We build panel lines for semi-trailer factories. Long trailer skins and sandwich panels have to be lifted from above by suction and carried sideways from one line to the next.
Please design an overhead gantry handling crane for this, with its own runway. We expect to need six a year.

1. Panels measure up to 16 x 2.8 m, 150 mm thick and 1,200 kg. Lengths go down to 8 m, with weight in proportion. Width changes are rare and may be set by hand.
2. Pick up and set down panels whose top face lies 600 mm above the floor.
3. Move 12 panels an hour over 12 m, within a total travel of 21 m.
4. Use two rows of foundations 19.5 m apart, with pads 9.5, 9.7 and 9.5 m apart for three bays. Nothing may rise above 8.3 m.
5. Fork trucks need an opening 8 m wide and 4 m high through one side of the runway.
6. Leave 2.3 m of headroom below the crane while it carries a panel.
7. One failure in the suction system must leave a full panel held with at least 1.5 times its weight.
8. If all suction is lost during travel, the panel must be caught above head height.
9. Keep the panel level within 30 mm end to end. The operator must not have to wait for it to stop swinging.
10. Panel faces are finished and must not be marked.
11. The hall is dry and dusty, 5 to 40 °C. Supply is 400 V three-phase, fused at 32 A.
12. Machinery aloft is serviced from a mobile platform. Where people stand, railings follow EN ISO 14122-3.
13. Works cost should be about €190,000 with runway, without foundations.

**Design reasoning**

The panel only moves sideways, so I lay it along the span and let the whole bridge travel. That saves a trolley. What remains is a 16 m load to hold flat, keep level, stop from swinging and catch if it falls.

**Holding a limp sheet**

Thin skins sag between supports, so I want many small cups. About fifty 150 mm cups would match the suction area of the 115 cups of 100 mm I choose, but at wider spacing. Mine hang five to a crossbar, on 23 bars at 700 mm pitch. At -0.6 bar a cup holds 460 N: 115 x 460 = 52.9 kN, 4.5 times the 11.8 kN panel. Spring plungers with 45 mm of stroke follow an uneven panel.

The bars are bought 40 x 40 slotted aluminium profile, so each cup slides by hand after two screws are eased. They hang from a spine of two 150 x 250 x 5 mm tubes. Separate vacuum tanks would add weight and welding, so each tube is capped as a tank of 0.14 x 0.24 x 15.75 = 0.53 m³, with its own 40 m³/h pump. Twelve valves feed zones of two bars, the last of one, alternately from the two tanks. An uncovered zone stays shut. The valves are bistable and keep their position when power fails.

If the larger circuit is lost, 55 cups remain: 25.3 kN, or 2.1 times the panel. They are not quite centred, so the worst corner cup takes about 265 N, which leaves 1.7.

**Keeping it level and still**

Two hoists that differ by 2% would tilt the spine by 53 mm over 2.64 m of lowering. I use one winch at midspan. Its two drums each wind two 10 mm ropes, one leaving the top and one the bottom, so all four pay out alike.

Spine, plant, links and panel come to about 3.34 t, or 32.7 kN. On a 125.5 mm radius that is 4,110 N m, against 5,000 N m from the 212:1 reducer. At 1,440 rpm the ropes run at 5.4 m/min, which takes 2.9 kW, before losses, from a 4 kW motor. Its brake gives 60 x 212 = 12,700 N m at the drums. Doubling the speed would roughly double the motor's 8.2 A, and all motors together would then draw about 29 A of the 32 A available.

Free ropes about 2.7 m long would swing 0.17 m after a stop from 20 m/min, as much as the gap beside the panel when it is lowered. A telescopic mast would stop that, but under the cross frames only about 800 mm remains for it when the spine is up, for 3 m of stroke. I fit folding knee links at both ends, welded from 100 mm square tube. They follow the lift freely and are stiff along the travel. Welded forks stray, so each is 11 mm wider than its eye and bush flange together, and is shimmed on assembly.

**If the suction goes**

The catch must get out of the way when a panel is lowered. Flaps on horizontal hinges would put the falling panel's weight on their drives. I use arms on vertical posts, which swing under the panel like gates, so the weight goes into bushes. Twelve posts carry six rails. Open, they leave 3,150 mm between the lugs, 175 mm on each side of the widest panel. Closed, the rails cover 16.4 m. The two rails nearest the columns are 4,930 mm long; the 5,600 mm length of the others would run into them.

The controller lets the crane carry a panel only with the guards closed and the panel 50 mm above their rails, and while the cups hold a panel it stops the hoist at that height. A 50 mm fall puts about 5.1 kN on the worst arm. With the guard's own weight, that bends the 80 x 8 mm post by 6.9 kN m: 6.9e6 / 29,700 = 232 MPa, below the 355 MPa yield of S355. This is an estimate, to be tested with a dummy panel. The weld between post and arm takes the same moment and must be worked out first.

Each guard has one crank, a 250 N m gearmotor and a tie rod between its two levers. The crank stops on dead centre at both ends, so the guard stays put without power. With the lever halfway, the motor gives about 1.2 kN in the slanting rod, or 270 N m on the lever. Swinging the arms and rail at steady crank speed asks at most about 80 N m of the crank.

**Bridge and runway**

A single girder would leave the posts 1,750 mm out on brackets. Two girders at 1,160 mm from the centre cut that to 590 mm. A rolled HEB 400 weighs 155 kg/m and twists easily. A welded box 370 x 900 mm with 5 mm webs weighs 133 kg/m and is 3.8 times as stiff. The payload bends it 1 mm, so there is stiffness to spare.

I allow 15.2 t for bridge and panel, about 37 kN a wheel and 19 kN a bearing. Reaching 20 m/min in 3 s takes 1.7 kN and rolling about 1.2 kN. The two drives give 2 x 260 / 0.125 = 4.2 kN. The double-flanged 250 mm wheels have their own journals in sealed spherical roller bearings, and the reducer's keyed stub slides in the wheel, so side thrust stays out of the reducer.

One runway has a braced middle bay. The other stays open, with 9.1 m between column bases and 4.55 m under the beam. There the columns alone take braking.

**How it is made**

Six a year pays for no tooling, and the cost aim rules out castings of our own. Plates are laser cut, hollow sections sawn and both welded; pins, wheels and bushes are turned. Girders, carriages and guard posts are S355, most other frames S235. Bushes are oil-filled bronze or plastic, so nobody greases them in the dust. Gearmotors, pumps, plungers and controls are bought.

Power comes by an enclosed conductor bar. One cable goes down a knee link, clipped to it and looped at each hinge. From the spine's field box, cables follow a tray to valves and pumps; black hose joins tanks, valves and zones.

**Assembly and service**

Columns and runway go up first, then the carriages. Each wheel drops between its cheeks, and the bearings follow as cartridges, each held by four screws. The girders are squared with shims, bolted and dowelled. Decks, winch, cross frames and links follow, then the spine, leak-tested and built on trestles, then guards, ropes and hoses. Winch and cabinet share a deck with 1,100 mm railings and a gate on each side.

**Check against the brief**

1. Panel: met for 1,200 kg and 16 x 2.8 m. The cup faces rise to 3,485 mm; a 150 mm panel over the rails needs 2,990. Panels down to 8 m wait for the valves under 7; for other widths the cups slide by hand.
2. Pick-up: met; cup faces reach 485 mm.
3. Rate: to be tested. Motion takes about 196 s of the 300 s cycle. Travel is met at 23.4 m.
4. Height: met; the antenna tops out at 7.46 m. Columns stand at 9.5, 9.7 and 9.5 m, in rows 19.5 m apart.
5. Opening: met, 9.1 x 4.55 m, with the crane parked in another bay; under its arms only 2.61 m is free.
6. Headroom: met, 2.61 m under the arms.
7. One suction failure: missed for short panels; met for a full one at -0.6 bar, 2.1 in all and 1.7 at the worst cup. At -0.5 bar, where the alarm sounds, these fall to 1.8 and 1.4. A centred 8 m panel may be left on two zones, one carrying 3.7 kN of its 4.6 kN. That is only 1.25, and about 1.1 at the worst cup. Each bar must therefore get its own valve, fed by the two tanks in turn: 25 cups then stay on such a panel, 25 x 460 / 5,890 = 1.95, and the worst takes about 260 N, which leaves 1.8. At -0.5 bar that is 1.6 and 1.47. That costs eleven more valves, whose places on the spine, tank ports, hoses and leads still have to be worked out. One cable feeds both pumps; how long the tanks hold a panel without it must be measured before release.
8. Catching: to be tested. It depends on the 50 mm drop; a fall from full height would overload the posts, which is why the controller stops the hoist 50 mm above the rails.
9. Level and swing: to be tested. Nuts on the rope ends set the level, and the spine sags about 12 mm more under a full panel.
10. Marking: to be tested. Silicone lips are soft, but traces could spoil later painting. If any show, the cups need silicone-free lips.
11. Supply: met, about 21 A of motor current. Dust: bearings are sealed and the cabinet fan filtered; this and running at 40 °C are to be tested.
12. Railings: met at the winch deck, except by the gates. Its end rails are 1,760 mm wide and stand 78 mm from the side rails, where the standard asks for at least 75; at 1,800 mm it would be 58. Each gateway has a sprung toe board that a foot folds flat, since one on the gate would hit a pedestal as it opens. The gate's top tube reaches 1,098 mm, not 1,100, and its lower one leaves 502 mm over the toe board, where 500 is allowed; the loop must be 4 mm taller. A deck beam in the gateway would need a 100 mm high bearer on its floor, so two trimmers under the pedestals carry the winch to the beams on either side. The torque arm lifts the shaft, at the motor's peak by 8,000 / 0.48 = 16.7 kN, less 3.6 kN for the winch's weight. Of these 13.1 kN, 82% comes on the beam between gateway and cabinet: 5.4 kN at each end, held down by an M10 bolt on either side of the bearer. The sheave decks have none and must be serviced from the platform itself.
13. Cost: not costed. Steel, labour and bought parts must be priced against the €190,000 before I release the crane. Sawn and laser-cut steel, tubes that double as tanks, and one winch help to keep the cost down.

A guard that jams near dead centre sees a much higher rod force, and the motor's overload trip may act too late to spare the rods and pins. That force must be worked out, and a torque limiter fitted if they would yield. Trip and linkage need testing together, on a blocked guard.

The model below doesn't yet have the extra valves. I won't release the crane for lifting without them.

design.py (build123d, millimetres) builds the pieces and their assembly, and ends with product, the parts list, where each made piece names the folder of its shop programs. Its other words: bodies: what moves as one, the first standing still; joins: how the copies of a body hold; joints: a tree, each at 0 in the pose drawn; flexible: thin and springy; stops: copies that meet at the end of a range; loops: pins that close a linkage; couples: gears, screws, belts and cables; springs: their two ends; cables: drawn only; order: each copy with the way it comes from, and how far; show: about six seconds of the product at work; stands: false if it is held, hung or bolted down; mounted: what a wall, door or bench holds; set: formed after fitting; carries: the load of its use; yearly: how many are made in a year; spec: the ratings, loads, sizes and flows of such a product; drives: what moves each axis; tools: tool points with their payload. Part 1 of 6:

FILE: design.py
"""Overhead vacuum crane for long panels. X is bridge travel, Y runs along the girders, Z is up from the hall's floor."""

import math
from collections import defaultdict, namedtuple

from build123d import *


EX, EY, EZ = Vector(1, 0, 0), Vector(0, 1, 0), Vector(0, 0, 1)
LOW, HIGH = (Align.CENTER, Align.CENTER, Align.MIN), (Align.CENTER, Align.CENTER, Align.MAX)
FOOT = (Align.CENTER, Align.MIN)
Section = namedtuple("Section", "w h wall")

# Standard threads, holes and fits
CLEAR = {5: 5.5, 6: 6.6, 8: 9, 10: 11, 12: 13.5, 16: 17.5, 20: 22}  # ISO 273, medium
PITCH = {5: 0.8, 6: 1, 8: 1.25, 10: 1.5, 12: 1.75, 16: 2, 20: 2.5}
G14, G38, G12, G34 = (13.16, 1.337), (16.66, 1.337), (20.96, 1.814), (26.44, 1.814)  # ISO 228 pipe threads: diameter, pitch
LEAD_IN, PRESS, RUN, END_PLAY, WELD_PLAY = 1, 0.04, 0.06, 0.5, 0.4
BUSH_PRESS, FORK_PLAY = 0.08, 0.8  # a bronze bush's bore closes by about its interference; the play is for welded forks
PAYLOAD_KG = 1200
Clip = namedtuple("Clip", "t groove slot lug back")
CLIP = {20: Clip(1.2, 19, 1.3, 4, 2.6), 30: Clip(1.5, 28.6, 1.6, 5, 3.5)}  # DIN 471
BORE_CLIP = Clip(2, 65, 2.15, 7.3, 5.5)  # DIN 472, bore 62
PIN_TIP = 4  # a pin's length beyond its circlip groove
Key = namedtuple("Key", "w h shaft hub")
KEY = {30: Key(8, 7, 4, 3.3), 40: Key(12, 8, 5, 3.3), 80: Key(22, 14, 9, 5.4)}  # DIN 6885, by shaft diameter
CLEAT = (50, 30, 8)  # a welded pad for a P-clip

# Flanges, webs and strips are spliced from shorter plates; each is drawn as one
SPAN, RAIL_TOP, TRAVEL = 19500, 5440, 11700
BAY, RUNWAY_X = 9700, 250
RAIL_W, RAIL_H, RAIL_L, RAILS = 50, 30, 5560, 5
RUNWAY_L, RUNWAY_W, RUNWAY_T = BAY - 10, 300, 12
RUNWAY_WEB_H, RUNWAY_WEB_T = 830, 8
RUNWAY_RIB_W, RUNWAY_RIB_PITCH, RUNWAY_RIBS = 140, 1110, 8
RUNWAY_TOP = RAIL_TOP - RAIL_H
RUNWAY_WEB_Z = RUNWAY_TOP - RUNWAY_T - RUNWAY_WEB_H
RUNWAY_STOP, RUNWAY_STOP_L = Section(120, 120, 5), 480
TARGET = (300, 200, 6)  # for the travel sensor's beam
COLUMN_W, COLUMN_CAP, CAP_BOLTS, COLUMN_BASE, ANCHOR_BOLTS, ANCHOR_BOLT_HOLE = 400, (440, 440, 20), 200, (560, 600, 25), 500, 33
COLUMN_L = RUNWAY_WEB_Z - RUNWAY_T - COLUMN_CAP[2] - COLUMN_BASE[2]
STRUT, STRUT_Z, STRUT_L = Section(200, 300, 6), 3300, (BAY - RUNWAY_WEB_T) / 2
BRACE_ANGLE, BAY_BRACE, BAY_BRACE_RISE = 40, Section(120, 120, 5), 3000
CONDUCTOR_L, CONDUCTOR_W, CONDUCTOR_H, CONDUCTOR_Z, FEED_BOX = 27000, 60, 90, 5250, (200, 140, 100)
CONDUCTOR_LUGS, CONDUCTOR_LUG_Z = (-3600, -1200, 1200, 3600), 65  # the hangers along each runway beam
HANGER_W, HANGER_T, HANGER_PLAY, HANGER_LIP = 40, 3, 0.5, 14  # the bar slides in all but one: its ends move 20 mm in 20 K
COLLECTOR_BOX, COLLECTOR_NECK, TOW_PIN_D, TOW_FLOAT = (70, 60, 45), 70, 16, 25  # the bridge floats 6 mm to either side on its rails
TOW_ARM, TOW_ARM_OUT, TOW_FOOT_T = (40, 20), 70, 8  # it passes outside the runway's flange
ISOLATOR, ISOLATOR_Z, ISOLATOR_CLEATS = (160, 240, 130), 1400, (1800, 2600, 3400, 4200)

# End carriages
WHEEL_D, WHEEL_RIM_D, WHEEL_W, WHEEL_GROOVE, WHEEL_FLARE = 250, 290, 92, 62, 3
WHEEL_X, WHEEL_Z, WHEEL_BORE, WHEEL_L = 1650, RAIL_TOP + WHEEL_D / 2, 40, 166
WHEEL_SHOULDER_D, WHEEL_SEAT, WHEEL_RELIEF = 72, 49, (59.2, 3)
ROLLER_BORE, ROLLER_OD, ROLLER_W = 60, 110, 34  # sealed spherical roller bearing 22212-2RS
CARRIAGE, CARRIAGE_Z = Section(200, 300, 8), 5620
CHEEK_W, CHEEK_T, CHEEK_DROP = 350, 16, 120
CHEEK_RISE = CARRIAGE_Z + CARRIAGE.h / 2 - WHEEL_Z
CARRIAGE_L = 2 * WHEEL_X - CHEEK_W
HOUSING_D, HOUSING_FLANGE_D, HOUSING_T, HOUSING_PCD, HOUSING_BORE = 135, 200, 16, 168, 98
DRIVE_EAR_X = 125
SWEEP_W, SWEEP_T, SWEEP_GAP, SWEEP_Z = 220, 16, 5, 5420
BUFFER_D, BUFFER_H, BUFFER_Z = 100, 80, 5670
JOINT_W, JOINT_PAD_H, JOINT_PAD_T, JOINT_PLATE_T = 520, 260, 25, 20
JOINT_BOLTS = (440, 90, 2, 3)  # pitches and counts, across and up
JOINT_SHIM_T, LEDGE, LEDGE_L = 5, (30, 20), 400  # shims of 3 to 8 mm are chosen on assembly, to square the wheels to 0.4 mm/m
DOWEL_D, DOWEL_L, DOWEL_Z = 16, 40, 45  # reamed through end plate and pad once the bridge is square
CARRIAGE_TAPS = 80  # between the two screws of the collector or the travel sensor
TRAVEL_SENSOR = (CARRIAGE_TAPS - 28, 70, 90)  # its beam passes outside the bearing housings' screws

# Girders
GIRDER_X, GIRDER_W, GIRDER_Z, GIRDER_H = 1160, 370, 5180, 900
GIRDER_TOP = GIRDER_Z + GIRDER_H
TOP_T, SOLE_T, WEB_T, BOX_W = 10, 12, 5, 290  # BOX_W between the webs
WEB_H = GIRDER_H - TOP_T - SOLE_T
GIRDER_L = SPAN - CARRIAGE.w - 2 * (JOINT_PAD_T + JOINT_SHIM_T + JOINT_PLATE_T)
SOLE_L, HAUNCH_ANGLE = 16600, 13.5
HAUNCH_RUN = (GIRDER_L - SOLE_L) / 2
HAUNCH_L = (HAUNCH_RUN - SOLE_T * math.sin(math.radians(HAUNCH_ANGLE))) / math.cos(math.radians(HAUNCH_ANGLE))
JOINT_PLATE_Z, JOINT_PLATE_H = 5470, 620
DIAPHRAGM_Y, DIAPHRAGM_T, DIAPHRAGM_HOLE = (2900, 8250), 8, (150, 600)  # and one over each bracket and cross frame
WEB_ANGLE, WEB_ANGLE_L, WEB_ANGLE_Z = Section(40, 40, 4), 5800, 620
TRAY, TRAY_L, GIRDER_TRAY_Z = Section(90, 50, 3), 5200, 5210
SOLE_BOLT_X = 110
CRADLE, CRADLE_L, CRADLE_Y = Section(150, 40, 4), 120, (2500, 5000, 8000)  # the cables on the girders are tied into these
DROP_Y, DROP_CLEATS = 5660, (5800, 5400)  # the spine's cable comes down the left girder's inner web

# Decks
DECK_W, DECK_T, DECK_BOLT_X = 2300, 8, 1080
DECK_TOP = GIRDER_TOP + DECK_T
DECK_BEAM, DECK_BEAM_L, DECK_RIB, DECK_RIB_X = Section(80, 160, 6), 1930, Section(60, 60, 4), 450
BEARER, BEARER_L, BEARER_X = Section(80, 100, 5), 440, 700  # over each end of a deck beam; it carries the beam's load to the girder's inner web
SHEAVE_DECK_Y, SHEAVE_DECK_L, SHEAVE_DECK_BOLTS = 7010, 1200, (-480, -240, 0, 240, 480)
WINCH_DECK_Y, WINCH_DECK_L, WINCH_DECK_BOLTS = 450, 2000, (-880, -640, -400, -260, 880)  # the third and fourth hold down the beam that the winch lifts
WINCH_BEAM_Y = (-510, 110, 1410)  # the gateways lie between the first two
HANDRAIL_D, HANDRAIL_WALL, HANDRAIL_W, HANDRAIL_H, HANDRAIL_R = 42.4, 3.2, 1760, 1000, 150  # on the bearers, 1100 over the deck: EN ISO 14122-3
KNEE_RAIL, KNEE_RAIL_Z = (40, 6), 600
SIDE_RAIL_X, SIDE_RAIL_W, SIDE_RAIL_Y = 1000, WINCH_BEAM_Y[2] - WINCH_BEAM_Y[1], (WINCH_BEAM_Y[2] + WINCH_BEAM_Y[1]) / 2
TOE_BOARD, TOE_NOTCH, TOE_NOTCH_AT = (100, 5), (100, 24), 495  # the cables leave the deck through the notches
GATEWAY_Y, GATEWAY_W = (WINCH_BEAM_Y[0] + WINCH_BEAM_Y[1]) / 2, WINCH_BEAM_Y[1] - WINCH_BEAM_Y[0] - BEARER.w  # between the bearers
GATE_TOE_PLAY, GATE_TOE_HINGE_D, GATE_TOE_FOOT, GATE_TOE_SCREWS = 3, 12, 45, (28, 220)  # the screws' distance from the board, and their pitch
GATE_POST, GATE_Z, GATE_SCREWS = 40, 750, 160
GATE_W, GATE_H, GATE_D, GATE_OUT, GATE_PLATE_T = 590, 470, 26.9, 36, 6

# Ropes and sheaves
ROPE_D, ROPE_X, ROPE_Y = 10, 330, 6330
LIFT_UP, LIFT_DOWN = 360, 2640  # the final limit switches are met at 380, the buffers at 416
SHEAVE_PITCH_D, SHEAVE_D, SHEAVE_W, SHEAVE_Z, SHEAVE_GROOVE_R = 250, 272, 44, 6160, 5.5
SHEAVE_Y = ROPE_Y - SHEAVE_PITCH_D / 2
GROOVE_FLANK = 22.5  # the rope groove opens by 45 degrees
BALL_BORE, BALL_OD, BALL_W, SHEAVE_BORE = 30, 62, 23.8, 55  # double-row ball bearing 3206
SPACER_D, SPACER_L, SHEAVE_FORK = 38, 13, 51
LUG_T, LUG_R, LUG_PLAY = 12, 45, 0.6
SHEAVE_LUG_TOP, SHEAVE_LUG_TAIL = 175, 50  # the lugs lie across both beams of the deck
KEEPER_D, KEEPER_GAP, KEEPER_ANGLES, KEEPER_PROUD = 16, 2.5, (90, 135, 180), 6  # a slack rope can't pass between keeper and rim
KEEPER_R = (SHEAVE_D + KEEPER_D) / 2 + KEEPER_GAP
PIN_D, PIN_HEAD_D, PIN_HEAD_H = 30, 42, 6
TERMINAL_STUD, TERMINAL_EYE_Z, TERMINAL_EYE_D, TERMINAL_EYE_T, TERMINAL_PIN_D, SPLIT_PIN_Z, SPLIT_PIN_D = 170, 70, 44, 18, 18, 160, 4
SOCKET_Z, SOCKET_W, SOCKET_T, TERMINAL_L = (100, 210), (80, 36), 35, 310  # wedge socket EN 13411-7
ROPE_SLEEVE_D, ROPE_SLEEVE_WALL = 25, 3.5

# Winch
SHAFT_D, SHAFT_L, SHAFT_TAP = 80, 1180, 26
PEDESTAL, PEDESTAL_L = Section(100, 200, 8), 360
BLOCK_H, BLOCK_L, BLOCK_W, BLOCK_BOLTS, BLOCK_FOOT, BLOCK_SLOT = 88.9, 292, 78, 232, 32, (35, 25)  # pillow block UCP216
BLOCK_RIM, BLOCK_RING, BLOCK_LONG, GRUB_AT, GRUB_L = 98.6, 82.6, 49.3, 11, 12
WINCH_Z = DECK_TOP + PEDESTAL.h + BLOCK_H
DRUM_D, DRUM_BORE, DRUM_L, DRUM_PITCH_D, DRUM_VENT, DRUM_PLAY = 249, 214, 250, 251, 3, 0.05
GROOVE_LEAD, GROOVE_R, GROOVE_DEPTH, DEAD_TURNS = 24, 5.3, 4, 6  # two starts, DIN 15061; 2.9 turns stay on the drum at the lowest
DRUM_FLANGE_D, DRUM_FLANGE_T, DRUM_SPIGOT, WELD_LAND = 294, 16, 6, 10
DRUM_HUB_D, DRUM_HUB_SEAT, DRUM_HUB_OUT, DRUM_HUB_L = 130, 124, 54, 132
ANCHOR_D, ANCHOR_L, ANCHOR_Z, ROPE_START = 240, 54, 36, 60  # the ropes' ends lie on a plain step of the barrel, and curve from there into their grooves
CLAMP_AT, CLAMP_BOLT_Z = (-100, -145), 22  # two to a rope
CLAMP_W, CLAMP_L, CLAMP_T, CLAMP_BACK, CLAMP_HEEL, CLAMP_GAP = 40, 40, 15, 15, 6, 7
HOIST_HUB_D, HOIST_HUB_L, DRUM_KEY_L, GEAR_KEY_L = 110, 230, 125, 220
DRUM_X = HOIST_HUB_L / 2 + DRUM_HUB_OUT + DRUM_FLANGE_T + DRUM_L / 2
BLOCK_X = 2 * DRUM_X - HOIST_HUB_L / 2 + BLOCK_LONG
DRUM_KEY_X = [DRUM_X + s * (DRUM_L / 2 + DRUM_FLANGE_T + DRUM_HUB_OUT - DRUM_HUB_L / 2) for s in (-1, 1)]
ARM_REACH, ARM_RISE, ARM_W, ARM_EYE_D, ARM_LUG_W, ARM_SLOT = 480, 90, 45, 70, 80, 32  # the gearbox rides on the shaft, and its torque arm bears over a deck beam
HOOD_W, HOOD_T, HOOD_R, HOOD_FOOT, HOOD_SEAM, HOOD_SCREWS, HOOD_SCREW_AT = 320, 4, 4, 49, 2, 240, 30
HOOD_WINDOW, HOOD_WINDOW_Y, HOOD_DROP = (240, 32), 122, WINCH_Z - DECK_TOP
DRUM_KEEPER, DRUM_KEEPER_L = Section(30, 30, 3), 190
HOOD_IN = (DRUM_PITCH_D + ROPE_D) / 2 + KEEPER_GAP + DRUM_KEEPER.h
ENCODER_D, ENCODER_L, ENCODER_FLANGE, ENCODER_SCREWS, ENCODER_PLATE_T, ENCODER_PLATE_DROP = 70, 90, 6, 96, 6, 170

# Gearmotors: a motor's size over the fins, frame length, brake and shaft; a gear case's radii, centre distance and width
Motor = namedtuple("Motor", "d length brake_d brake_l shaft")
Gear = namedtuple("Gear", "out_r in_r centres width pinion_r")
HOIST_MOTOR, HOIST_GEAR, HOIST_RATIO = Motor(222, 300, 165, 66, 28), Gear(255, 125, 290, 200, 47), 212
TRAVEL_MOTOR, TRAVEL_GEAR, TRAVEL_RATIO = Motor(156, 200, 103, 44, 19), Gear(105, 85, 110, 110, 17), 55
GUARD_MOTOR, GUARD_RATIO = Motor(130, 170, 87, 36, 11), 225
CASE_WALL, TRAVEL_NECK, TRAVEL_EAR_T, STUB_END = 10, 16, 20, -160
GUARD_GEAR_D, GUARD_GEAR_L, GUARD_FLANGE_D, GUARD_SPIGOT, GUARD_PCD, GUARD_SHAFT = 130, 170, 160, 100, 130, 30

# Control cabinet: across, up and deep; its units as x, y, width, height, depth
CABINET, CABINET_WALL, CABINET_X, CABINET_Y = (800, 1000, 350), 2, 940, SIDE_RAIL_Y  # it stands with its back to the rail
CABINET_Z = DECK_TOP + PEDESTAL.h  # on feet, so that its door swings over the ropes
CABINET_FEET, PANEL, PANEL_BOLTS, PANEL_STAND = (700, 280), (720, 860, 5), (670, 810), 15
PANEL_Y, PANEL_EAR, PANEL_EARTH_AT = 550, 12, (290, -370)
GLAND_PLATE, GLAND_CUT, GLAND_SCREWS, GLAND_BORE, GLAND_PITCH, GLANDS, GLAND_Y = (330, 50, 6), (275, 30), 300, 17, 30, 9, 60
GLAND_Z = [CABINET[2] / 2 + GLAND_PITCH * (k - (GLANDS - 1) / 2) for k in range(GLANDS)]
PANEL_UNITS = {"Hoist inverter": (-220, 240, 140, 260, 170), "Travel inverter": (-50, 240, 110, 190, 150), "Controller": (190, 280, 220, 110, 80),
               "Main switch": (-260, -40, 80, 120, 110), "Main contactor": (-140, -40, 70, 120, 120), "Safety relay": (-30, -40, 45, 110, 110),
               "Radio receiver": (45, -40, 70, 110, 90), "Power supply": (190, 30, 180, 125, 120), "Breaker bank": (190, -127, 180, 80, 75), "Starter bank": (0, -270, 540, 100, 110),
               "Earth bar": (150, -380, 200, 50, 60)}
STOP_BUTTON_AT, STOP_BUTTON_THREAD = (260, 860), (22, 1)
FAN_AT, OUTLET_AT, FILTER_W, FILTER_T, FILTER_CUT, FILTER_SCREWS, FILTER_FAN_L = (-100, 330), (-100, 800), 260, 6, 223, 242, 55
HANDLE_AT = (PANEL_UNITS["Main switch"][0], PANEL_Y + PANEL_UNITS["Main switch"][1])
ANTENNA_AT, ANTENNA_THREAD, DOOR_STUD_AT, EARTH_AT = (250, 175), (16, 1.5), (200, 230), (CABINET_FEET[0] / 2, CABINET[2] / 2)
RESISTOR, RESISTOR_AT, RESISTOR_FEET = (300, 500, 220), (-700, 800), (340, 400)

# Cross frames
FRAME, FRAME_L, FRAME_Y, FRAME_W = Section(280, 80, 8), 2620, 6050, 400
PAD_W, PAD_T, FRAME_PAD_L, FRAME_BOLTS = 440, 16, 520, (125, 460, 3, 2)  # pitches and counts, across and along the girder
FRAME_TOP = GIRDER_Z - PAD_T
STOP_POST, STOP_POST_L, STOP_FOOT_W, STOP_FOOT_T = Section(160, 80, 6), 680, 96, 16
FRAME_BOX, FRAME_BOX_Z, BOX_EAR, BOX_EAR_T = (130, 110, 70), 5040, 14, 4
BEACON_X, BEACON_D, BEACON_H = -205, 85, 135
LIMIT_SWITCH, LIMIT_SWITCH_Z, LIMIT_LEVER, LIMIT_ANGLE, LIMIT_ROLLER = (40, 90, 40), 55, 200, 47, 22

# Knee links
LINK, LINK_L, LINK_X, LINK_SETBACK = Section(100, 100, 5), 2060, 800, 70
HINGE_Y, UPPER_Z, LOWER_Z = 5770, 4920, 3760
LINK_ANGLE = math.degrees(math.asin((UPPER_Z - LOWER_Z) / 2 / LINK_L))
EYE_W, EYE_L, EYE_T = 70, 230, 25
BUSH_OD, BUSH_FLANGE_D, BUSH_FLANGE_T = 36, 48, 3
SHIM_PACK, PIN_FLAT, PIN_STOP = (30.1, 42, 5), 16, (12, 30, 6)  # shims of 1 to 10 mm are chosen on assembly, against each bush's flange
FORK_GAP = SHIM_PACK[2] + END_PLAY  # on both sides of an eye, for what the welded frames stray
HINGE_FORK = EYE_T + BUSH_FLANGE_T + 2 * FORK_GAP
LOWER_X = LINK_X - LINK.w - 2 * EYE_T - BUSH_FLANGE_T - FORK_GAP
TIE, UPPER_TIE_AT, LOWER_TIES_AT = Section(80, 80, 4), 230, (330, 1450)
KNEE_BEAM, KNEE_BEAM_AT = Section(100, 150, 5), 1630
BRACE_AT = 360
BRACE_L = (KNEE_BEAM_AT - KNEE_BEAM.w / 2 - BRACE_AT) / math.cos(math.radians(BRACE_ANGLE))
UPPER_LUG_FOOT, CAP_T, CAP_INSET = 170, 5, 1
LINK_CLEATS, SPINE_CLEAT_X = (250, 770, 1290, 1810), -430  # the spine's cable

# Spine: welded with 20 mm of camber against its own weight; drawn straight
SPINE, SPINE_TUBE_L, SPINE_GAP = Section(150, 250, 5), 5250, 75
SPINE_L, SPINE_X, SPINE_W = 3 * SPINE_TUBE_L, (SPINE_GAP + SPINE.w) / 2, SPINE_GAP + 2 * SPINE.w
BAR_Z, BAR_A, BAR_L, BAR_PITCH, BARS = 3310, 40, 2800, 700, 23
TRACK_W, TRACK_T, TRACK_SLOT, TRACK_Z = 60, 12, 35, BAR_Z + BAR_A / 2
SPINE_Z = TRACK_Z + TRACK_T
SPINE_TOP = SPINE_Z + SPINE.h
SPINE_STRIP_T, SPINE_STRIP_DROP, SPINE_END_T = 5, 20, 5
TANK_CAP_T, PORT_WINDOW = 12, 28  # each tube is capped and tried for leaks before the two are paired
BELLY, BELLY_HOLE, BELLY_Y = (470, 540, 8), (36, 80), (2450, 5250, 5950)
LIFT_BEAM, LIFT_BEAM_L, LIFT_TIE_X = Section(100, 100, 5), 1260, 560
BOSS_H, BOSS_D, VALVE_PORT, PUMP_PORT, PUMP_PORT_Y = 16, 40, 16, 20, 6850
PIPE_THREAD_L, PIPE_SOCKET_L = 11, 13  # G1/4, male and female
PORT_AT, PIPE_ANGLE, PIPE_D, GAUGE_D = (-152, 172), 20, 22, 50
ELBOW_LEG, TEE_LEG, PIPE_ARM = 44, 24, 22  # a fitting's male leg and female arms, from its middle

# Beside the spine: pumps to the right; shelves, valves, tray and field box to the left
PUMP_BASE, PUMP_BASE_L, PUMP_RIB_T, PUMP_Y, PUMP_Z = Section(120, 55, 8), 280, 8, 6700, 3490
PUMP_W, PUMP_H, PUMP_L, PUMP_AXIS, PUMP_MOTOR_D, PUMP_FEET, PUMP_FOOT = 190, 250, 570, 125, 176, (224, 430), (254, 44, 8)
SHELF, SHELF_Z, SHELF_ROWS = (380, 100, 8), 3455, (350, 1750, 3150, 4550, 5950, 6650)
SHELF_Y = sorted(s * y for s in (-1, 1) for y in SHELF_ROWS)
VALVE_Y = SHELF_Y[::2]  # a tank feeds every second shelf
VALVE_X, VALVE_BODY, VALVE_COIL, VALVE_SCREWS, VALVE_PORTS = -420, (56, 80, 44), (40, 46), 36, 60
SPINE_TRAY_X, SPINE_TRAY_L = -305, 5060
SPINE_BOX, SPINE_BOX_Y, SPINE_BOX_Z, SPINE_BOX_R, SPINE_BOX_LID, SPINE_BOX_RIB = (84, 260, 102), -7410, 3510, 14, 18, (3, 16)
SPINE_BOX_SCREWS, SPINE_GLANDS = 160, (70, 220, 8)
BOX_BRACKET, BOX_BRACKET_TOP, BOX_BRACKET_AHEAD, BOX_EARTH_Y, BOX_EARTH_Z = (460, 220, 6), 60, 30, 170, 20
BOX_INLET_AT, BOX_INLET_ANGLE, ANGLE_GLAND, ANGLE_GLAND_THREAD = (20, 72), 20, (28, 28, 45), (25, 1.5)  # the gland's diameter, stand-off and leg

# Crossbars and cups
SLOT_W, SLOT_LIP, SLOT_ROOM, SLOT_DEPTH, SLOT_FLOOR, BAR_CORE, BAR_CORNER = 8, 4.5, 20, 12.2, 11, 6.8, 3  # profile 40, slot 8
SADDLE_W, SADDLE_L, SADDLE_T, SADDLE_R, SADDLE_BOLTS = 135, 140, 3, 3, 100
NUT_PLATE, CLAMP_PLATE = (68, 140, 12), (70, 36, 15)  # a clamp plate bridges the track's slot under each bolt
CUP_X, FEED_X = (-1190, -665, -230, 525, 1255), 320
SLOT_NUT, SLOT_NUT_EDGE, SLOT_NUT_RIB, SLOT_NUT_L = (13.5, 6.4), 4, (7.8, 1.2), 16  # T-slot nuts for slot 8
HOLDER_W, HOLDER_WING_T, HOLDER_BOSS, HOLDER_H, HOLDER_D, HOLDER_R = 90, 5, 34, 76, 37, 11
HOLDER_SCREWS, STEM_AT, HOLDER_TAP_L, HOLDER_BORE = 60, 20, 34, 23
PLUNGER_THREAD, PLUNGER_HEAD, PLUNGER_PLAY = (22, 1.5), (27, 8), 0.05  # the sleeve's head: across flats, height
STEM_D, STEM_L, STEM_BORE, STEM_THREAD_L, STROKE = 16, 77, 10, 10, 45  # STEM_L from the cup to the holder
STEM_COLLAR, STEM_SEAT, STEM_STOP_D = (20, 4), (24, 3), 18  # the upper collar, the spring's seat, and the stop inside the spring
STEM_TOP, SPRING_L = STEM_L + HOLDER_H + STEM_COLLAR[1], STEM_L - PLUNGER_HEAD[1] - STEM_SEAT[1]
SPRING_D, SPRING_WIRE, SPRING_FREE = 22, 1.4, 98
CUP_D, CUP_H = 100, 70
FITTING_RISE, FITTING_ARM, FITTING_D, HOSE_D = 38, 26, 18, 10
FEED_AT = (18, 10)  # the feed tee's run above its screw and off the bar

# Guards
POST_X, POST_D, POST_WALL, POST_PITCH, GUARD_Y = 1750, 80, 8, 2200, (-5750, 0, 5750)
BRACKET, BRACKET_X, BRACKET_PAD_L, BRACKET_BOLT_Y = Section(200, 100, 8), 930, 220, 80
GUSSET_W, GUSSET_H, GUSSET_T, GUSSET_R, GUSSET_TOES = 440, 480, 10, 500, (15, 45)
SLEEVE, SLEEVE_Z, SLEEVE_L, SLEEVE_END_W, SLEEVE_END_T = Section(120, 120, 5), 4180, 1030, 130, 20
BRACKET_L = POST_X - SLEEVE.w / 2 - BRACKET_X
POST_BUSH_OD, POST_BUSH_L, POST_BUSH_FLANGE_D, POST_BUSH_T, POST_PLAY = 90, 30, 112, 6, 0.6
COLLAR_T, COLLAR_GAP = 12, 2  # the collar under the lower bush keeps the post from lifting
COLLAR_Z = SLEEVE_Z - SLEEVE_END_T - POST_BUSH_T - COLLAR_GAP - COLLAR_T
HUB_Z = SLEEVE_Z + SLEEVE_L + SLEEVE_END_T + POST_BUSH_T
HUB_D, HUB_L, HUB_FLANGE_D, HUB_FLANGE_T, HUB_PIN_D, HUB_PIN_Z = 100, 80, 120, 14, 16, 54
SWING, SWING_Z, SWING_REACH, SWING_TAIL = Section(80, 80, 6), 2652, 1725, 55
POST_Z = SWING_Z + SWING.h / 2
POST_L = HUB_Z + HUB_L - POST_Z
RAIL_LUG_AT, RAIL_LUG_OUT, RAIL_LUG_W, RAIL_LUG_T = 1200, 120, 110, 50
RAIL_PLAY = 0.6  # it lets a swing arm sag without prying the rail's pin
GUARD_RAIL, RAIL_PIN_COLLAR, RAIL_PIN_SPIGOT = Section(80, 80, 4), (50, 20), 25
RAIL_GAP, RAIL_TAIL, NEAR_RAIL_L = 150, 1330, 4930  # a rail's tail lies beyond its second pin
GUARD_RAIL_L = GUARD_Y[1] - GUARD_Y[0] - RAIL_GAP
RAIL_PAD, RAIL_PAD_AHEAD = (80, 1800, 10), 800  # a doubler under the rail at each pin
GUARD_RAIL_Z = SWING_Z + RAIL_LUG_T / 2 + BUSH_FLANGE_T + RAIL_PIN_COLLAR[1] + RAIL_PAD[2] + GUARD_RAIL.h / 2
LEVER_R, LEVER_ANGLE, LEVER_W, LEVER_T, LEVER_RING = 300, 45, 56, 16, 136
LEVER_Z = HUB_Z + HUB_FLANGE_T
CRANK_R = LEVER_R * math.sin(math.radians(LEVER_ANGLE))  # half a turn of the crank swings the lever a quarter turn
CRANK_X = POST_X - LEVER_R * math.cos(math.radians(LEVER_ANGLE))
CRANK_RING, CRANK_T, CON_ROD_L = 90, 25, 400
CRANK_HUB_D, CRANK_SHOULDER_D, CRANK_HUB_DROP, CRANK_KEY_L = 50, 64, 30, 50
ROD_W, ROD_T = 48, 15
ROD_PIN_D, ROD_PIN_SEAT, ROD_PIN_COLLAR = 20, 25, (32, 4)
ROD_BUSH_OD, ROD_BUSH_FLANGE = 23, (30, 1.5)
ROD_GRIP = ROD_T + ROD_BUSH_FLANGE[1] + END_PLAY
CON_ROD_Z = LEVER_Z - ROD_GRIP
CRANK_Z = CON_ROD_Z - ROD_BUSH_FLANGE[1] - ROD_PIN_COLLAR[1] - CRANK_T
MOTOR_PLATE_W, MOTOR_PLATE_L, MOTOR_PLATE_T = 190, 660, 12
SENSOR_THREAD, SENSOR_AT, SENSOR_L, SENSOR_GAP, SENSOR_NUT = (18, 1), 150, 70, 3, (24, 4)


# ---------------------------------------------------------------- places, and sections of stock


def at(x, y, z, axis=EZ, across=None):
    """A place whose Z points along axis, and whose X points across."""
    return Plane((x, y, z), across or (EY if abs(axis.X) == 1 else EX), axis).location


def grid(place, dx, dy, nx=2, ny=2):
    return [place * Pos(dx * (i - (nx - 1) / 2), dy * (j - (ny - 1) / 2)) for i in range(nx) for j in range(ny)]


def box_section(size):
    """Cold-formed hollow section, EN 10219: outside corners of twice the wall."""
    with BuildSketch() as section:
        RectangleRounded(size.w, size.h, 2 * size.wall)
        RectangleRounded(size.w - 2 * size.wall, size.h - 2 * size.wall, size.wall, mode=Mode.SUBTRACT)
    return section.sketch


def channel_section(size):
    """Channel with its back on the X axis, open toward +Y."""
    with BuildSketch() as section:
        Rectangle(size.w, size.h, align=FOOT)
        with Locations((0, size.wall)):
            Rectangle(size.w - 2 * size.wall, size.h, align=FOOT, mode=Mode.SUBTRACT)
    return section.sketch


def half_section(*corners):
    """Half the section of a round piece about Z, from (diameter, z) corners."""
    with BuildSketch(Plane.XZ) as section:
        Polygon(*[(d / 2, z) for d, z in corners], align=None)
    return section.sketch


def keyed_bore(d, play=0):
    """A bore with its DIN 6885 keyway toward +X."""
    with BuildSketch() as section:
        Circle((d + play) / 2)
        Rectangle(d / 2 + KEY[d].hub, KEY[d].w, align=(Align.MIN, Align.CENTER))
    return section.sketch


def clip_end(d, grip, way=1):
    """Corners of a pin's end, from the shank's last one: circlip groove, land and lead-in."""
    clip, shank = CLIP[d], d - RUN
    tip = grip + way * (clip.slot + PIN_TIP)
    return [(shank, grip), (clip.groove, grip), (clip.groove, grip + way * clip.slot), (shank, grip + way * clip.slot), (shank, tip - way * LEAD_IN), (shank - 2 * LEAD_IN, tip), (0, tip)]


def flanged_bush_section(bore, outside, length, flange_d, flange_t):
    """The flange stands on z = 0 and the body goes down into its seat."""
    body, edge = outside + BUSH_PRESS, LEAD_IN / 2
    return half_section((bore + 2 * edge, -length), (body - 2 * edge, -length), (body, edge - length), (body, 0), (flange_d, 0), (flange_d, flange_t),
                        (bore + 2 * edge, flange_t), (bore, flange_t - edge), (bore, edge - length))


# ---------------------------------------------------------------- runway


def make_runway_flange():
    with BuildPart() as flange:
        Box(RUNWAY_L, RUNWAY_W, RUNWAY_T, align=LOW)
    return flange.part


def make_runway_sole():
    with BuildPart() as sole:
        with BuildSketch():
            Rectangle(RUNWAY_L, RUNWAY_W)
            with GridLocations(BAY - CAP_BOLTS, CAP_BOLTS, 2, 2):
                Circle(CLEAR[16] / 2, mode=Mode.SUBTRACT)
        extrude(amount=RUNWAY_T)
    return sole.part


def make_runway_web():
    with BuildPart() as web:
        with BuildSketch():
            Rectangle(RUNWAY_L, RUNWAY_WEB_H, align=FOOT)
            with Locations([(x, CONDUCTOR_Z + CONDUCTOR_LUG_Z - RUNWAY_WEB_Z) for x in CONDUCTOR_LUGS]):
                Circle(8 / 2, mode=Mode.SUBTRACT)  # M8 for the conductor bar
        extrude(amount=RUNWAY_WEB_T)
    return web.part


def make_runway_rib():
    with BuildPart() as rib:
        with BuildSketch() as outline:
            Rectangle(RUNWAY_RIB_W, RUNWAY_WEB_H, align=Align.MIN)
            chamfer(outline.vertices().group_by(Axis.X)[0], 15)  # clears the neck welds
        extrude(amount=RUNWAY_WEB_T)
    return rib.part


def make_runway_rail():
    with BuildPart() as rail:
        Box(RAIL_W, RAIL_H, RAIL_L, align=LOW)
    return rail.part


def make_runway_stop():
    with BuildPart() as stop:
        extrude(box_section(RUNWAY_STOP), RUNWAY_STOP_L)
    return stop.part


def make_target():
    with BuildPart() as target:
        with BuildSketch():
            RectangleRounded(*TARGET[:2], 10)
        extrude(amount=TARGET[2])
    return target.part


def make_column_flange():
    with BuildPart() as flange:
        Box(COLUMN_L, COLUMN_W, RUNWAY_T, align=LOW)
    return flange.part


def make_column_web():
    with BuildPart() as web:
        Box(COLUMN_L, COLUMN_W - 2 * RUNWAY_T, RUNWAY_WEB_T, align=LOW)
    return web.part


def make_column_cap():
    with BuildPart() as cap:
        with BuildSketch():
            RectangleRounded(*COLUMN_CAP[:2], 10)
            with GridLocations(CAP_BOLTS, CAP_BOLTS, 2, 2):
                Circle(16 / 2, mode=Mode.SUBTRACT)  # M16
        extrude(amount=COLUMN_CAP[2])
    return cap.part


def make_column_base():
    with BuildPart() as base:
        with BuildSketch():
            RectangleRounded(*COLUMN_BASE[:2], 15)
            with GridLocations(COLUMN_W, ANCHOR_BOLTS, 2, 2):
                Circle(ANCHOR_BOLT_HOLE / 2, mode=Mode.SUBTRACT)  # for the foundation's M30 anchor bolts
        extrude(amount=COLUMN_BASE[2])
    return base.part


def make_bay_strut():
    with BuildPart() as strut:
        extrude(box_section(STRUT), STRUT_L)
    return strut.part


def mitred(size, length):
    """A brace across a square corner: it leaves the first member at BRACE_ANGLE."""
    with BuildPart() as brace:
        extrude(box_section(size), length + size.w, both=True)
        split(bisect_by=Plane.XY.rotated((0, BRACE_ANGLE - 90, 0)))
        split(bisect_by=Plane((0, 0, length), z_dir=EZ.rotate(Axis.Y, BRACE_ANGLE)), keep=Keep.BOTTOM)
    return brace.part


BAY_BRACE_L = BAY_BRACE_RISE / math.sin(math.radians(BRACE_ANGLE))


def make_bay_brace():
    return mitred(BAY_BRACE, BAY_BRACE_L)


def make_cleat():
    with BuildPart() as cleat:
        with BuildSketch():
            RectangleRounded(*CLEAT[:2], 4)
            Circle(5 / 2, mode=Mode.SUBTRACT)  # M5
        extrude(amount=CLEAT[2])
    return cleat.part


# ---------------------------------------------------------------- end carriages


def make_carriage_beam():
    with BuildPart() as beam:
        extrude(box_section(CARRIAGE), CARRIAGE_L)
        with Locations(Location((CARRIAGE.w / 2, 0, CARRIAGE_L / 2), (0, 90, 0))):
            with GridLocations(CARRIAGE_TAPS, 0, 2, 1):
                Hole(8 / 2, 2 * CARRIAGE.wall)  # M8 in the outer wall
    return beam.part


def make_carriage_cheek():
    with BuildPart() as cheek:
        with BuildSketch():
            with Locations((0, -CHEEK_DROP)):
                Rectangle(CHEEK_W, CHEEK_DROP + CHEEK_RISE, align=FOOT)
            Circle(HOUSING_D / 2, mode=Mode.SUBTRACT)
            with PolarLocations(HOUSING_PCD / 2, 4, 45):
                Circle(12 / 2, mode=Mode.SUBTRACT)  # M12 for the housing
            with GridLocations(2 * DRIVE_EAR_X, 0, 2, 1):
                Circle(12 / 2, mode=Mode.SUBTRACT)  # M12 for a gearmotor
        extrude(amount=CHEEK_T)
    return cheek.part


def make_carriage_pad():
    with BuildPart() as pad:
        with BuildSketch():
            Rectangle(JOINT_W, JOINT_PAD_H)
            with GridLocations(*JOINT_BOLTS):
                Circle(20 / 2, mode=Mode.SUBTRACT)  # M20
            with Locations(grid(Pos(0, DOWEL_Z), JOINT_BOLTS[0], 0, 2, 1)):
                Circle(DOWEL_D / 2, mode=Mode.SUBTRACT)
        extrude(amount=JOINT_PAD_T)
    return pad.part


def make_joint_shim():
    with BuildPart() as shim:
        with BuildSketch():
            RectangleRounded(JOINT_W, JOINT_PAD_H - 10, 10)
            with GridLocations(*JOINT_BOLTS):
                Circle(CLEAR[20] / 2, mode=Mode.SUBTRACT)
            with Locations(grid(Pos(0, DOWEL_Z), JOINT_BOLTS[0], 0, 2, 1)):
                Circle(CLEAR[20] / 2, mode=Mode.SUBTRACT)  # the dowels pass freely
        extrude(amount=JOINT_SHIM_T)
    return shim.part


def make_rail_sweep():
    with BuildPart() as sweep_plate:
        with BuildSketch() as outline:
            Rectangle(SWEEP_W, WHEEL_Z + CHEEK_RISE + 20 - SWEEP_Z, align=FOOT)
            fillet(outline.vertices().group_by(Axis.Y)[-1], 20)
            Rectangle(RAIL_W + 4 * SWEEP_GAP, RAIL_TOP + SWEEP_GAP - SWEEP_Z, align=FOOT, mode=Mode.SUBTRACT)
            with Locations((0, BUFFER_Z - SWEEP_Z)):
                Circle(16 / 2, mode=Mode.SUBTRACT)  # M16 for the buffer
        extrude(amount=SWEEP_T)
    return sweep_plate.part


def make_wheel():
    journal, end, side = ROLLER_BORE + 0.02, WHEEL_L / 2, WHEEL_W / 2  # m6 for the bearings
    neck, relief = WHEEL_RELIEF  # the grinding wheel runs out here
    half = [(WHEEL_D, WHEEL_GROOVE / 2), (WHEEL_RIM_D, WHEEL_GROOVE / 2 + WHEEL_FLARE), (WHEEL_RIM_D, side - 3), (WHEEL_RIM_D - 6, side), (WHEEL_SHOULDER_D, side),
            (WHEEL_SHOULDER_D, WHEEL_SEAT), (neck, WHEEL_SEAT), (neck, WHEEL_SEAT + relief), (journal, WHEEL_SEAT + relief), (journal, end - LEAD_IN), (journal - 2 * LEAD_IN, end), (WHEEL_BORE + 2 * LEAD_IN, end), (WHEEL_BORE, end - LEAD_IN)]
    with BuildPart() as wheel:
        revolve(half_section(*half, *[(d, -z) for d, z in reversed(half)]), Axis.Z)
        extrude(keyed_bore(WHEEL_BORE), end, both=True, mode=Mode.SUBTRACT)
    return wheel.part


def make_bearing_housing():
    """The flange bears on the cheek at z = 0. The seat is deeper than the ring, so that the welded cheeks can't preload the bearings."""
    mouth, spigot, depth = WHEEL_SEAT - CARRIAGE.w / 2, HOUSING_D - RUN, ROLLER_W + END_PLAY
    with BuildPart() as housing:
        revolve(half_section((ROLLER_OD + 2 * LEAD_IN, mouth), (spigot - 2 * LEAD_IN, mouth), (spigot, mouth + LEAD_IN), (spigot, 0), (HOUSING_FLANGE_D, 0),
                             (HOUSING_FLANGE_D, HOUSING_T - LEAD_IN), (HOUSING_FLANGE_D - 2 * LEAD_IN, HOUSING_T), (HOUSING_BORE, HOUSING_T),
                             (HOUSING_BORE, mouth + depth), (ROLLER_OD, mouth + depth), (ROLLER_OD, mouth + LEAD_IN)), Axis.Z)
        with PolarLocations(HOUSING_PCD / 2, 4, 45):
            Cylinder(CLEAR[12] / 2, HOUSING_T, align=LOW, mode=Mode.SUBTRACT)
    return housing.part


# ---------------------------------------------------------------- girders: X runs along the span


def make_girder_top():
    rows = [s * SHEAVE_DECK_Y + y for s in (-1, 1) for y in SHEAVE_DECK_BOLTS] + [WINCH_DECK_Y + y for y in WINCH_DECK_BOLTS]
    with BuildPart() as top:
        with BuildSketch():
            Rectangle(GIRDER_L, GIRDER_W)
            with Locations([(y, GIRDER_X - DECK_BOLT_X) for y in rows]):
                Circle(10 / 2, mode=Mode.SUBTRACT)  # M10 for the decks
        extrude(amount=TOP_T)
    return top.part


def make_girder_sole():
    with BuildPart() as sole:
        with BuildSketch():
            Rectangle(SOLE_L, GIRDER_W)
            with Locations([(y + s * POST_PITCH / 2, 0) for y in GUARD_Y for s in (-1, 1)]):
                with GridLocations(2 * BRACKET_BOLT_Y, 2 * SOLE_BOLT_X, 2, 2):
                    Circle(12 / 2, mode=Mode.SUBTRACT)  # M12 for the guard brackets
            with Locations((-FRAME_Y, 0), (FRAME_Y, 0)):
                with Locations(grid(Rot(0, 0, 90), *FRAME_BOLTS)):
                    Circle(12 / 2, mode=Mode.SUBTRACT)  # M12 for the cross frames
        extrude(amount=SOLE_T)
    return sole.part


def make_girder_haunch():
    with BuildPart() as haunch:
        Box(HAUNCH_L, GIRDER_W, SOLE_T, align=(Align.MIN, Align.CENTER, Align.MIN))
    return haunch.part


def make_girder_web():
    rise = HAUNCH_RUN * math.tan(math.radians(HAUNCH_ANGLE))
    with BuildPart() as web:
        with BuildSketch():  # drawn without its camber
            Polygon((-SOLE_L / 2, 0), (SOLE_L / 2, 0), (GIRDER_L / 2, rise), (GIRDER_L / 2, WEB_H), (-GIRDER_L / 2, WEB_H), (-GIRDER_L / 2, rise), align=None)
        extrude(amount=WEB_T)
    return web.part


def make_girder_cleat():
    """One strip for both clips of the spine's cable."""
    pitch = DROP_CLEATS[0] - DROP_CLEATS[1]
    with BuildPart() as cleat:
        with BuildSketch():
            RectangleRounded(CLEAT[0], pitch + CLEAT[1], 4)
            with GridLocations(0, pitch, 1, 2):
                Circle(5 / 2, mode=Mode.SUBTRACT)  # M5
        extrude(amount=CLEAT[2])
    return cleat.part


def make_diaphragm():
    with BuildPart() as diaphragm:
        with BuildSketch() as outline:
            Rectangle(BOX_W, WEB_H, align=FOOT)
            chamfer(outline.vertices(), 20)
            with Locations((-BOX_W / 2, WEB_ANGLE_Z + WEB_ANGLE.h / 2), (BOX_W / 2, WEB_ANGLE_Z + WEB_ANGLE.h / 2)):
                RectangleRounded(2 * WEB_ANGLE.w + 16, WEB_ANGLE.h + 16, 6, mode=Mode.SUBTRACT)  # the web angles pass here
            with Locations((0, WEB_H / 2)):
                RectangleRounded(*DIAPHRAGM_HOLE, 50, mode=Mode.SUBTRACT)
        extrude(amount=DIAPHRAGM_T)
    return diaphragm.part


def make_web_angle():
    with BuildPart() as angle:
        with BuildSketch():
            Rectangle(WEB_ANGLE.w, WEB_ANGLE.wall, align=Align.MIN)
            Rectangle(WEB_ANGLE.wall, WEB_ANGLE.h, align=Align.MIN)
        extrude(amount=WEB_ANGLE_L)
    return angle.part


def make_girder_end():
    with BuildPart() as end:
        with BuildSketch():
            Rectangle(JOINT_W, JOINT_PLATE_H, align=FOOT)
            with Locations((0, CARRIAGE_Z - JOINT_PLATE_Z)):
                with GridLocations(*JOINT_BOLTS):
                    Circle(CLEAR[20] / 2, mode=Mode.SUBTRACT)
                with Locations(grid(Pos(0, DOWEL_Z), JOINT_BOLTS[0], 0, 2, 1)):
                    Circle(DOWEL_D / 2, mode=Mode.SUBTRACT)
        extrude(amount=JOINT_PLATE_T)
    return end.part


def make_girder_ledge():
    """The girder rests with it on the carriage's pad."""
    with BuildPart() as ledge:
        Box(*LEDGE, LEDGE_L, align=LOW)
    return ledge.part


def make_cable_tray():
    with BuildPart() as tray:
        extrude(channel_section(TRAY), TRAY_L)
    return tray.part


def make_cable_cradle():
    with BuildPart() as cradle:
        extrude(channel_section(CRADLE), CRADLE_L)
    return cradle.part


# ---------------------------------------------------------------- decks and sheaves


def make_sheave_deck():
    with BuildPart() as deck:
        with BuildSketch():
            Rectangle(DECK_W, SHEAVE_DECK_L)
            with Locations([(s * DECK_BOLT_X, y) for s in (-1, 1) for y in SHEAVE_DECK_BOLTS]):
                Circle(CLEAR[10] / 2, mode=Mode.SUBTRACT)
        extrude(amount=DECK_T)
    return deck.part


def make_winch_deck():
    with BuildPart() as deck:
        with BuildSketch():
            Rectangle(DECK_W, WINCH_DECK_L)
            with Locations([(s * DECK_BOLT_X, y) for s in (-1, 1) for y in WINCH_DECK_BOLTS]):
                Circle(CLEAR[10] / 2, mode=Mode.SUBTRACT)
            with Locations((-DRUM_X, -WINCH_DECK_Y), (DRUM_X, -WINCH_DECK_Y)):
                with GridLocations(HOOD_SCREWS, 2 * (HOOD_IN + HOOD_SCREW_AT), 2, 2):
                    Circle(8 / 2, mode=Mode.SUBTRACT)  # M8 for the drum hoods
            with Locations((RESISTOR_AT[0], RESISTOR_AT[1] - WINCH_DECK_Y)):
                with GridLocations(*RESISTOR_FEET, 2, 2):
                    Circle(8 / 2, mode=Mode.SUBTRACT)  # M8 for the braking resistor
            with Locations([(s * (SIDE_RAIL_X + GATE_TOE_SCREWS[0]), GATEWAY_Y - WINCH_DECK_Y) for s in (-1, 1)]):
                with GridLocations(0, GATE_TOE_SCREWS[1], 1, 3):
                    Circle(6 / 2, mode=Mode.SUBTRACT)  # M6 for the gateways' toe boards
        extrude(amount=DECK_T)
    return deck.part


def make_deck_beam():
    with BuildPart() as beam:
        extrude(box_section(DECK_BEAM), DECK_BEAM_L)
    return beam.part


def make_deck_trimmer():
    """Between two beams of the winch deck, under a pedestal."""
    with BuildPart() as trimmer:
        extrude(box_section(DECK_BEAM), WINCH_BEAM_Y[1] - WINCH_BEAM_Y[0] - DECK_BEAM.w)
    return trimmer.part


def make_deck_bearer():
    with BuildPart() as bearer:
        extrude(box_section(BEARER), BEARER_L)
    return bearer.part


def make_deck_rib():
    with BuildPart() as rib:
        extrude(box_section(DECK_RIB), SHEAVE_DECK_L - 2 * DECK_BEAM.w)
    return rib.part


def hoop(width):
    with BuildPart() as rail:
        with BuildLine(Plane.XZ):
            FilletPolyline((-width / 2, 0), (-width / 2, HANDRAIL_H), (width / 2, HANDRAIL_H), (width / 2, 0), radius=HANDRAIL_R)
        with BuildSketch():
            with Locations((-width / 2, 0)):
                Circle(HANDRAIL_D / 2)
                Circle(HANDRAIL_D / 2 - HANDRAIL_WALL, mode=Mode.SUBTRACT)
        sweep()
    return rail.part


def make_handrail():
    return hoop(HANDRAIL_W)


def make_side_rail():
    return hoop(SIDE_RAIL_W)


def make_knee_rail():
    with BuildPart() as rail:
        Box(*KNEE_RAIL, HANDRAIL_W + HANDRAIL_D, align=LOW)
    return rail.part


def make_side_knee_rail():
    with BuildPart() as rail:
        Box(*KNEE_RAIL, SIDE_RAIL_W + HANDRAIL_D, align=LOW)
    return rail.part


def make_end_toe_board():
    with BuildPart() as board:
        Box(*TOE_BOARD, 2 * BEARER_X, align=LOW)
    return board.part


def make_side_toe_board():
    with BuildPart() as board:
        with BuildSketch():
            Rectangle(SIDE_RAIL_W - BEARER.w, TOE_BOARD[0], align=FOOT)
            with GridLocations(2 * TOE_NOTCH_AT, 0, 2, 1):
                RectangleRounded(TOE_NOTCH[0], 2 * TOE_NOTCH[1], 8, mode=Mode.SUBTRACT)
        extrude(amount=TOE_BOARD[1])
    return board.part


def make_gate_post():
    with BuildPart() as post:
        Box(GATE_POST, GATE_POST, HANDRAIL_H, align=LOW)
        with Locations(Location((0, 0, GATE_Z), (90, 0, 0))):
            with GridLocations(0, GATE_SCREWS, 1, 2):
                Cylinder(8 / 2, GATE_POST, mode=Mode.SUBTRACT)  # M8 for the gate
    return post.part

def make_sheave_lug():
    """About the sheave's pin; it stands on the deck, which lies toward -X."""
    foot, edge = DECK_TOP - SHEAVE_Z, SHEAVE_Y - SHEAVE_DECK_Y + SHEAVE_DECK_L / 2
    tail = edge - SHEAVE_DECK_L + LUG_T
    with BuildPart() as lug:
        with BuildSketch() as outline:
            Polygon((tail, foot), (edge, foot), (LUG_R, -LUG_R), (LUG_R, SHEAVE_LUG_TOP), (-LUG_R, SHEAVE_LUG_TOP), (tail, foot + SHEAVE_LUG_TAIL), align=None)
            fillet(outline.vertices().group_by(Axis.X)[-1], 30)
            Circle((PIN_D + LUG_PLAY) / 2, mode=Mode.SUBTRACT)
            with Locations([Rot(0, 0, angle) * Pos(KEEPER_R, 0) for angle in KEEPER_ANGLES]):
                Circle((KEEPER_D + WELD_PLAY) / 2, mode=Mode.SUBTRACT)
        extrude(amount=LUG_T)
    return lug.part


def make_sheave_keeper():
    with BuildPart() as keeper:
        Cylinder(KEEPER_D / 2, SHEAVE_FORK + 2 * (LUG_T + KEEPER_PROUD))
    return keeper.part


def make_sheave():
    side, seat, bore = SHEAVE_W / 2, BALL_W / 2, BALL_OD - PRESS / 2  # N7, since the outer ring turns under the load
    with BuildPart() as sheave:
        revolve(half_section((SHEAVE_BORE, -side), (SHEAVE_D - 4, -side), (SHEAVE_D, 2 - side), (SHEAVE_D, side - 2), (SHEAVE_D - 4, side), (BALL_OD + 2 * LEAD_IN, side),
                             (bore, side - LEAD_IN), (bore, seat + BORE_CLIP.slot), (BORE_CLIP.groove, seat + BORE_CLIP.slot), (BORE_CLIP.groove, seat),
                             (bore, seat), (bore, -seat), (SHEAVE_BORE, -seat)), Axis.Z)
        with BuildSketch(Plane.XZ):
            with BuildLine():
                floor = CenterArc((SHEAVE_PITCH_D / 2 + SHEAVE_GROOVE_R - ROPE_D / 2, 0), SHEAVE_GROOVE_R, 90 + GROOVE_FLANK, 180 - 2 * GROOVE_FLANK)
                Polyline(floor @ 1, floor @ 1 + (floor % 1) * 20, floor @ 0 - (floor % 0) * 20, floor @ 0)
            make_face()
        revolve(axis=Axis.Z, mode=Mode.SUBTRACT)
    return sheave.part


def headed_pin_section(grip):
    return half_section((0, PIN_HEAD_H), (PIN_HEAD_D - 2 * LEAD_IN, PIN_HEAD_H), (PIN_HEAD_D, PIN_HEAD_H - LEAD_IN), (PIN_HEAD_D, 0), (PIN_D - RUN, 0), *clip_end(PIN_D, -grip, -1))


def make_sheave_pin():
    with BuildPart() as pin:
        revolve(headed_pin_section(SHEAVE_FORK + 2 * LUG_T + FORK_PLAY), Axis.Z)
    return pin.part


def make_sheave_spacer():
    with BuildPart() as spacer:
        Cylinder(SPACER_D / 2, SPACER_L, align=LOW)
        Cylinder((PIN_D + LUG_PLAY) / 2, SPACER_L, align=LOW, mode=Mode.SUBTRACT)
    return spacer.part


# ---------------------------------------------------------------- winch


def make_pedestal():
    with BuildPart() as pedestal:
        extrude(box_section(PEDESTAL), PEDESTAL_L)
        with Locations(Location((0, PEDESTAL.h / 2, PEDESTAL_L / 2), (-90, 0, 0))):
            with GridLocations(0, BLOCK_BOLTS, 1, 2):
                Hole(CLEAR[20] / 2, 2 * PEDESTAL.wall)
    return pedestal.part


def make_cabinet_foot():
    with BuildPart() as foot:
        extrude(box_section(PEDESTAL), CABINET[2])
        with Locations(Location((0, PEDESTAL.h / 2, CABINET[2] / 2), (-90, 0, 0))):
            with GridLocations(0, CABINET_FEET[1] / 2, 1, 3):
                Hole(8 / 2, 2 * PEDESTAL.wall)  # M8; the middle one is for the bridge's earth
    return foot.part


def make_arm_lug():
    """The slot lets the torque arm find its own place, so that it puts no strain on the shaft."""
    with BuildPart() as lug:
        with BuildSketch():
            Circle(ARM_LUG_W / 2)
            Rectangle(ARM_LUG_W, ARM_RISE, align=(Align.CENTER, Align.MAX))
            SlotOverall(ARM_SLOT, CLEAR[20], mode=Mode.SUBTRACT)
        extrude(amount=LUG_T)
    return lug.part


def make_encoder_plate():
    with BuildPart() as plate:
        with BuildSketch():
            Circle(ENCODER_SCREWS / 2 + 12)
            Rectangle(ENCODER_D, ENCODER_PLATE_DROP, align=(Align.CENTER, Align.MAX))
            Circle(15, mode=Mode.SUBTRACT)
            with GridLocations(ENCODER_SCREWS, 0, 2, 1):
                Circle(5 / 2, mode=Mode.SUBTRACT)  # M5
        extrude(amount=ENCODER_PLATE_T)
    return plate.part


def make_winch_shaft():
    key = KEY[SHAFT_D]
    with BuildPart() as shaft:
        Cylinder(SHAFT_D / 2, SHAFT_L)
        with BuildSketch(Plane.YZ.offset(SHAFT_D / 2)):
            SlotOverall(GEAR_KEY_L, key.w, rotation=90)
            with Locations([(0, s * x) for s in (-1, 1) for x in DRUM_KEY_X]):
                SlotOverall(DRUM_KEY_L, key.w, rotation=90)
        extrude(amount=-key.shaft, mode=Mode.SUBTRACT)
        with Locations((0, 0, SHAFT_L / 2)):
            Hole(12 / 2, SHAFT_TAP)  # M12 for the encoder's shaft
    return shaft.part


def clamp_places():
    """On the barrel's step, at each bolt; Z points out, and X along the barrel."""
    return [Rot(0, 0, turn + angle) * at(ANCHOR_D / 2, 0, CLAMP_BOLT_Z, EX, EZ) for turn in (0, 180) for angle in CLAMP_AT]


def make_drum_barrel():
    centre, wall = DRUM_D / 2 - GROOVE_DEPTH + GROOVE_R, (ANCHOR_D - DRUM_BORE) / 2
    with BuildPart() as turn:  # one turn of a groove
        with BuildLine():
            Helix(GROOVE_LEAD, GROOVE_LEAD, centre)
        with BuildSketch(Plane.XZ):
            with Locations((centre, 0)):
                Circle(GROOVE_R)
        sweep(is_frenet=True)
    with BuildPart() as barrel:
        revolve(half_section((DRUM_BORE, 0), (ANCHOR_D, 0), (ANCHOR_D, ANCHOR_L), (DRUM_D, ANCHOR_L), (DRUM_D, DRUM_L - WELD_LAND), (ANCHOR_D, DRUM_L - WELD_LAND),
                             (ANCHOR_D, DRUM_L), (DRUM_BORE, DRUM_L)), Axis.Z)
        for k in range(2 * ANCHOR_L // GROOVE_LEAD - 1, 2 * math.ceil(DRUM_L / GROOVE_LEAD)):
            with Locations((0, 0, k * GROOVE_LEAD / 2)):
                add(turn.part, mode=Mode.SUBTRACT)
        with Locations(clamp_places()):
            Hole(12 / 2, 2 * wall)  # M12 for the rope clamps
        with Locations(at(ANCHOR_D / 2, 0, CLAMP_BOLT_Z, EX)):
            Hole(DRUM_VENT / 2, 2 * wall)  # lets the air out while the flanges are welded on
    return barrel.part


def make_drum_flange():
    """The barrel ends at z = 0, round the spigot."""
    spigot, bore = DRUM_BORE - 0.6, DRUM_HUB_SEAT + 0.3
    with BuildPart() as flange:
        revolve(half_section((bore, -DRUM_SPIGOT), (spigot - 2 * LEAD_IN, -DRUM_SPIGOT), (spigot, LEAD_IN - DRUM_SPIGOT), (spigot, 0), (DRUM_FLANGE_D - 4, 0),
                             (DRUM_FLANGE_D, 2), (DRUM_FLANGE_D, DRUM_FLANGE_T), (bore, DRUM_FLANGE_T)), Axis.Z)
    return flange.part


def make_drum_hub():
    """Its shoulder bears on the flange at z = 0."""
    top, end, bore = DRUM_HUB_OUT, DRUM_HUB_OUT - DRUM_HUB_L, SHAFT_D + DRUM_PLAY
    with BuildPart() as hub:
        revolve(half_section((bore + 2 * LEAD_IN, end), (DRUM_HUB_SEAT - 2 * LEAD_IN, end), (DRUM_HUB_SEAT, end + LEAD_IN), (DRUM_HUB_SEAT, 0), (DRUM_HUB_D, 0), (DRUM_HUB_D, top - LEAD_IN),
                             (DRUM_HUB_D - 2 * LEAD_IN, top), (bore + 2 * LEAD_IN, top), (bore, top - LEAD_IN), (bore, end + LEAD_IN)), Axis.Z)
        extrude(keyed_bore(SHAFT_D), DRUM_HUB_L, both=True, mode=Mode.SUBTRACT)
    return hub.part


def make_rope_clamp():
    """It stands on its heel and on the rope, clear of the barrel at z = 0, so that the bolt between them goes on pressing as the rope beds down."""
    with BuildPart() as clamp:
        with BuildSketch(Plane.XZ):
            with Locations((-CLAMP_BACK, 0)):
                Rectangle(CLAMP_HEEL, CLAMP_GAP, align=Align.MIN)
            with Locations((-CLAMP_BACK, CLAMP_GAP)):
                Rectangle(CLAMP_W, CLAMP_T, align=Align.MIN)
            with Locations((ANCHOR_Z - CLAMP_BOLT_Z, ROPE_D / 2)):
                Circle(ROPE_D / 2, mode=Mode.SUBTRACT)
        extrude(amount=CLAMP_L / 2, both=True)
        Hole(CLEAR[12] / 2)
    return clamp.part


def make_drum_hood():
    """Half a hood of bent sheet. Its wall lies on z = 0, with the origin at the shaft's height; the foot points out, and the roof in over the drum."""
    t, foot, roof = HOOD_T, -HOOD_DROP, HOOD_IN
    with BuildPart() as hood:
        with BuildSketch(Plane.YZ) as section:
            corners = [(foot, 0), (roof, 0), (roof, HOOD_SEAM - HOOD_IN), (roof + t, HOOD_SEAM - HOOD_IN), (roof + t, t), (foot + t, t), (foot + t, HOOD_FOOT), (foot, HOOD_FOOT)]
            Polygon(*corners, align=None)
            for k, radius in ((0, HOOD_R + t), (1, HOOD_R), (4, HOOD_R + t), (5, HOOD_R)):
                fillet([v for v in section.vertices() if math.dist((v.X, v.Y), corners[k]) < 0.01], radius)
        extrude(amount=HOOD_W / 2, both=True)
        with BuildSketch():
            with GridLocations(0, 2 * HOOD_WINDOW_Y, 1, 2):
                RectangleRounded(*HOOD_WINDOW, 10)  # a rope leaves through one of them
        extrude(amount=t, mode=Mode.SUBTRACT)
        with Locations(grid(at(0, foot + t, HOOD_SCREW_AT, EY), HOOD_SCREWS, 0, 2, 1)):
            Hole(CLEAR[8] / 2, t)
    return hood.part
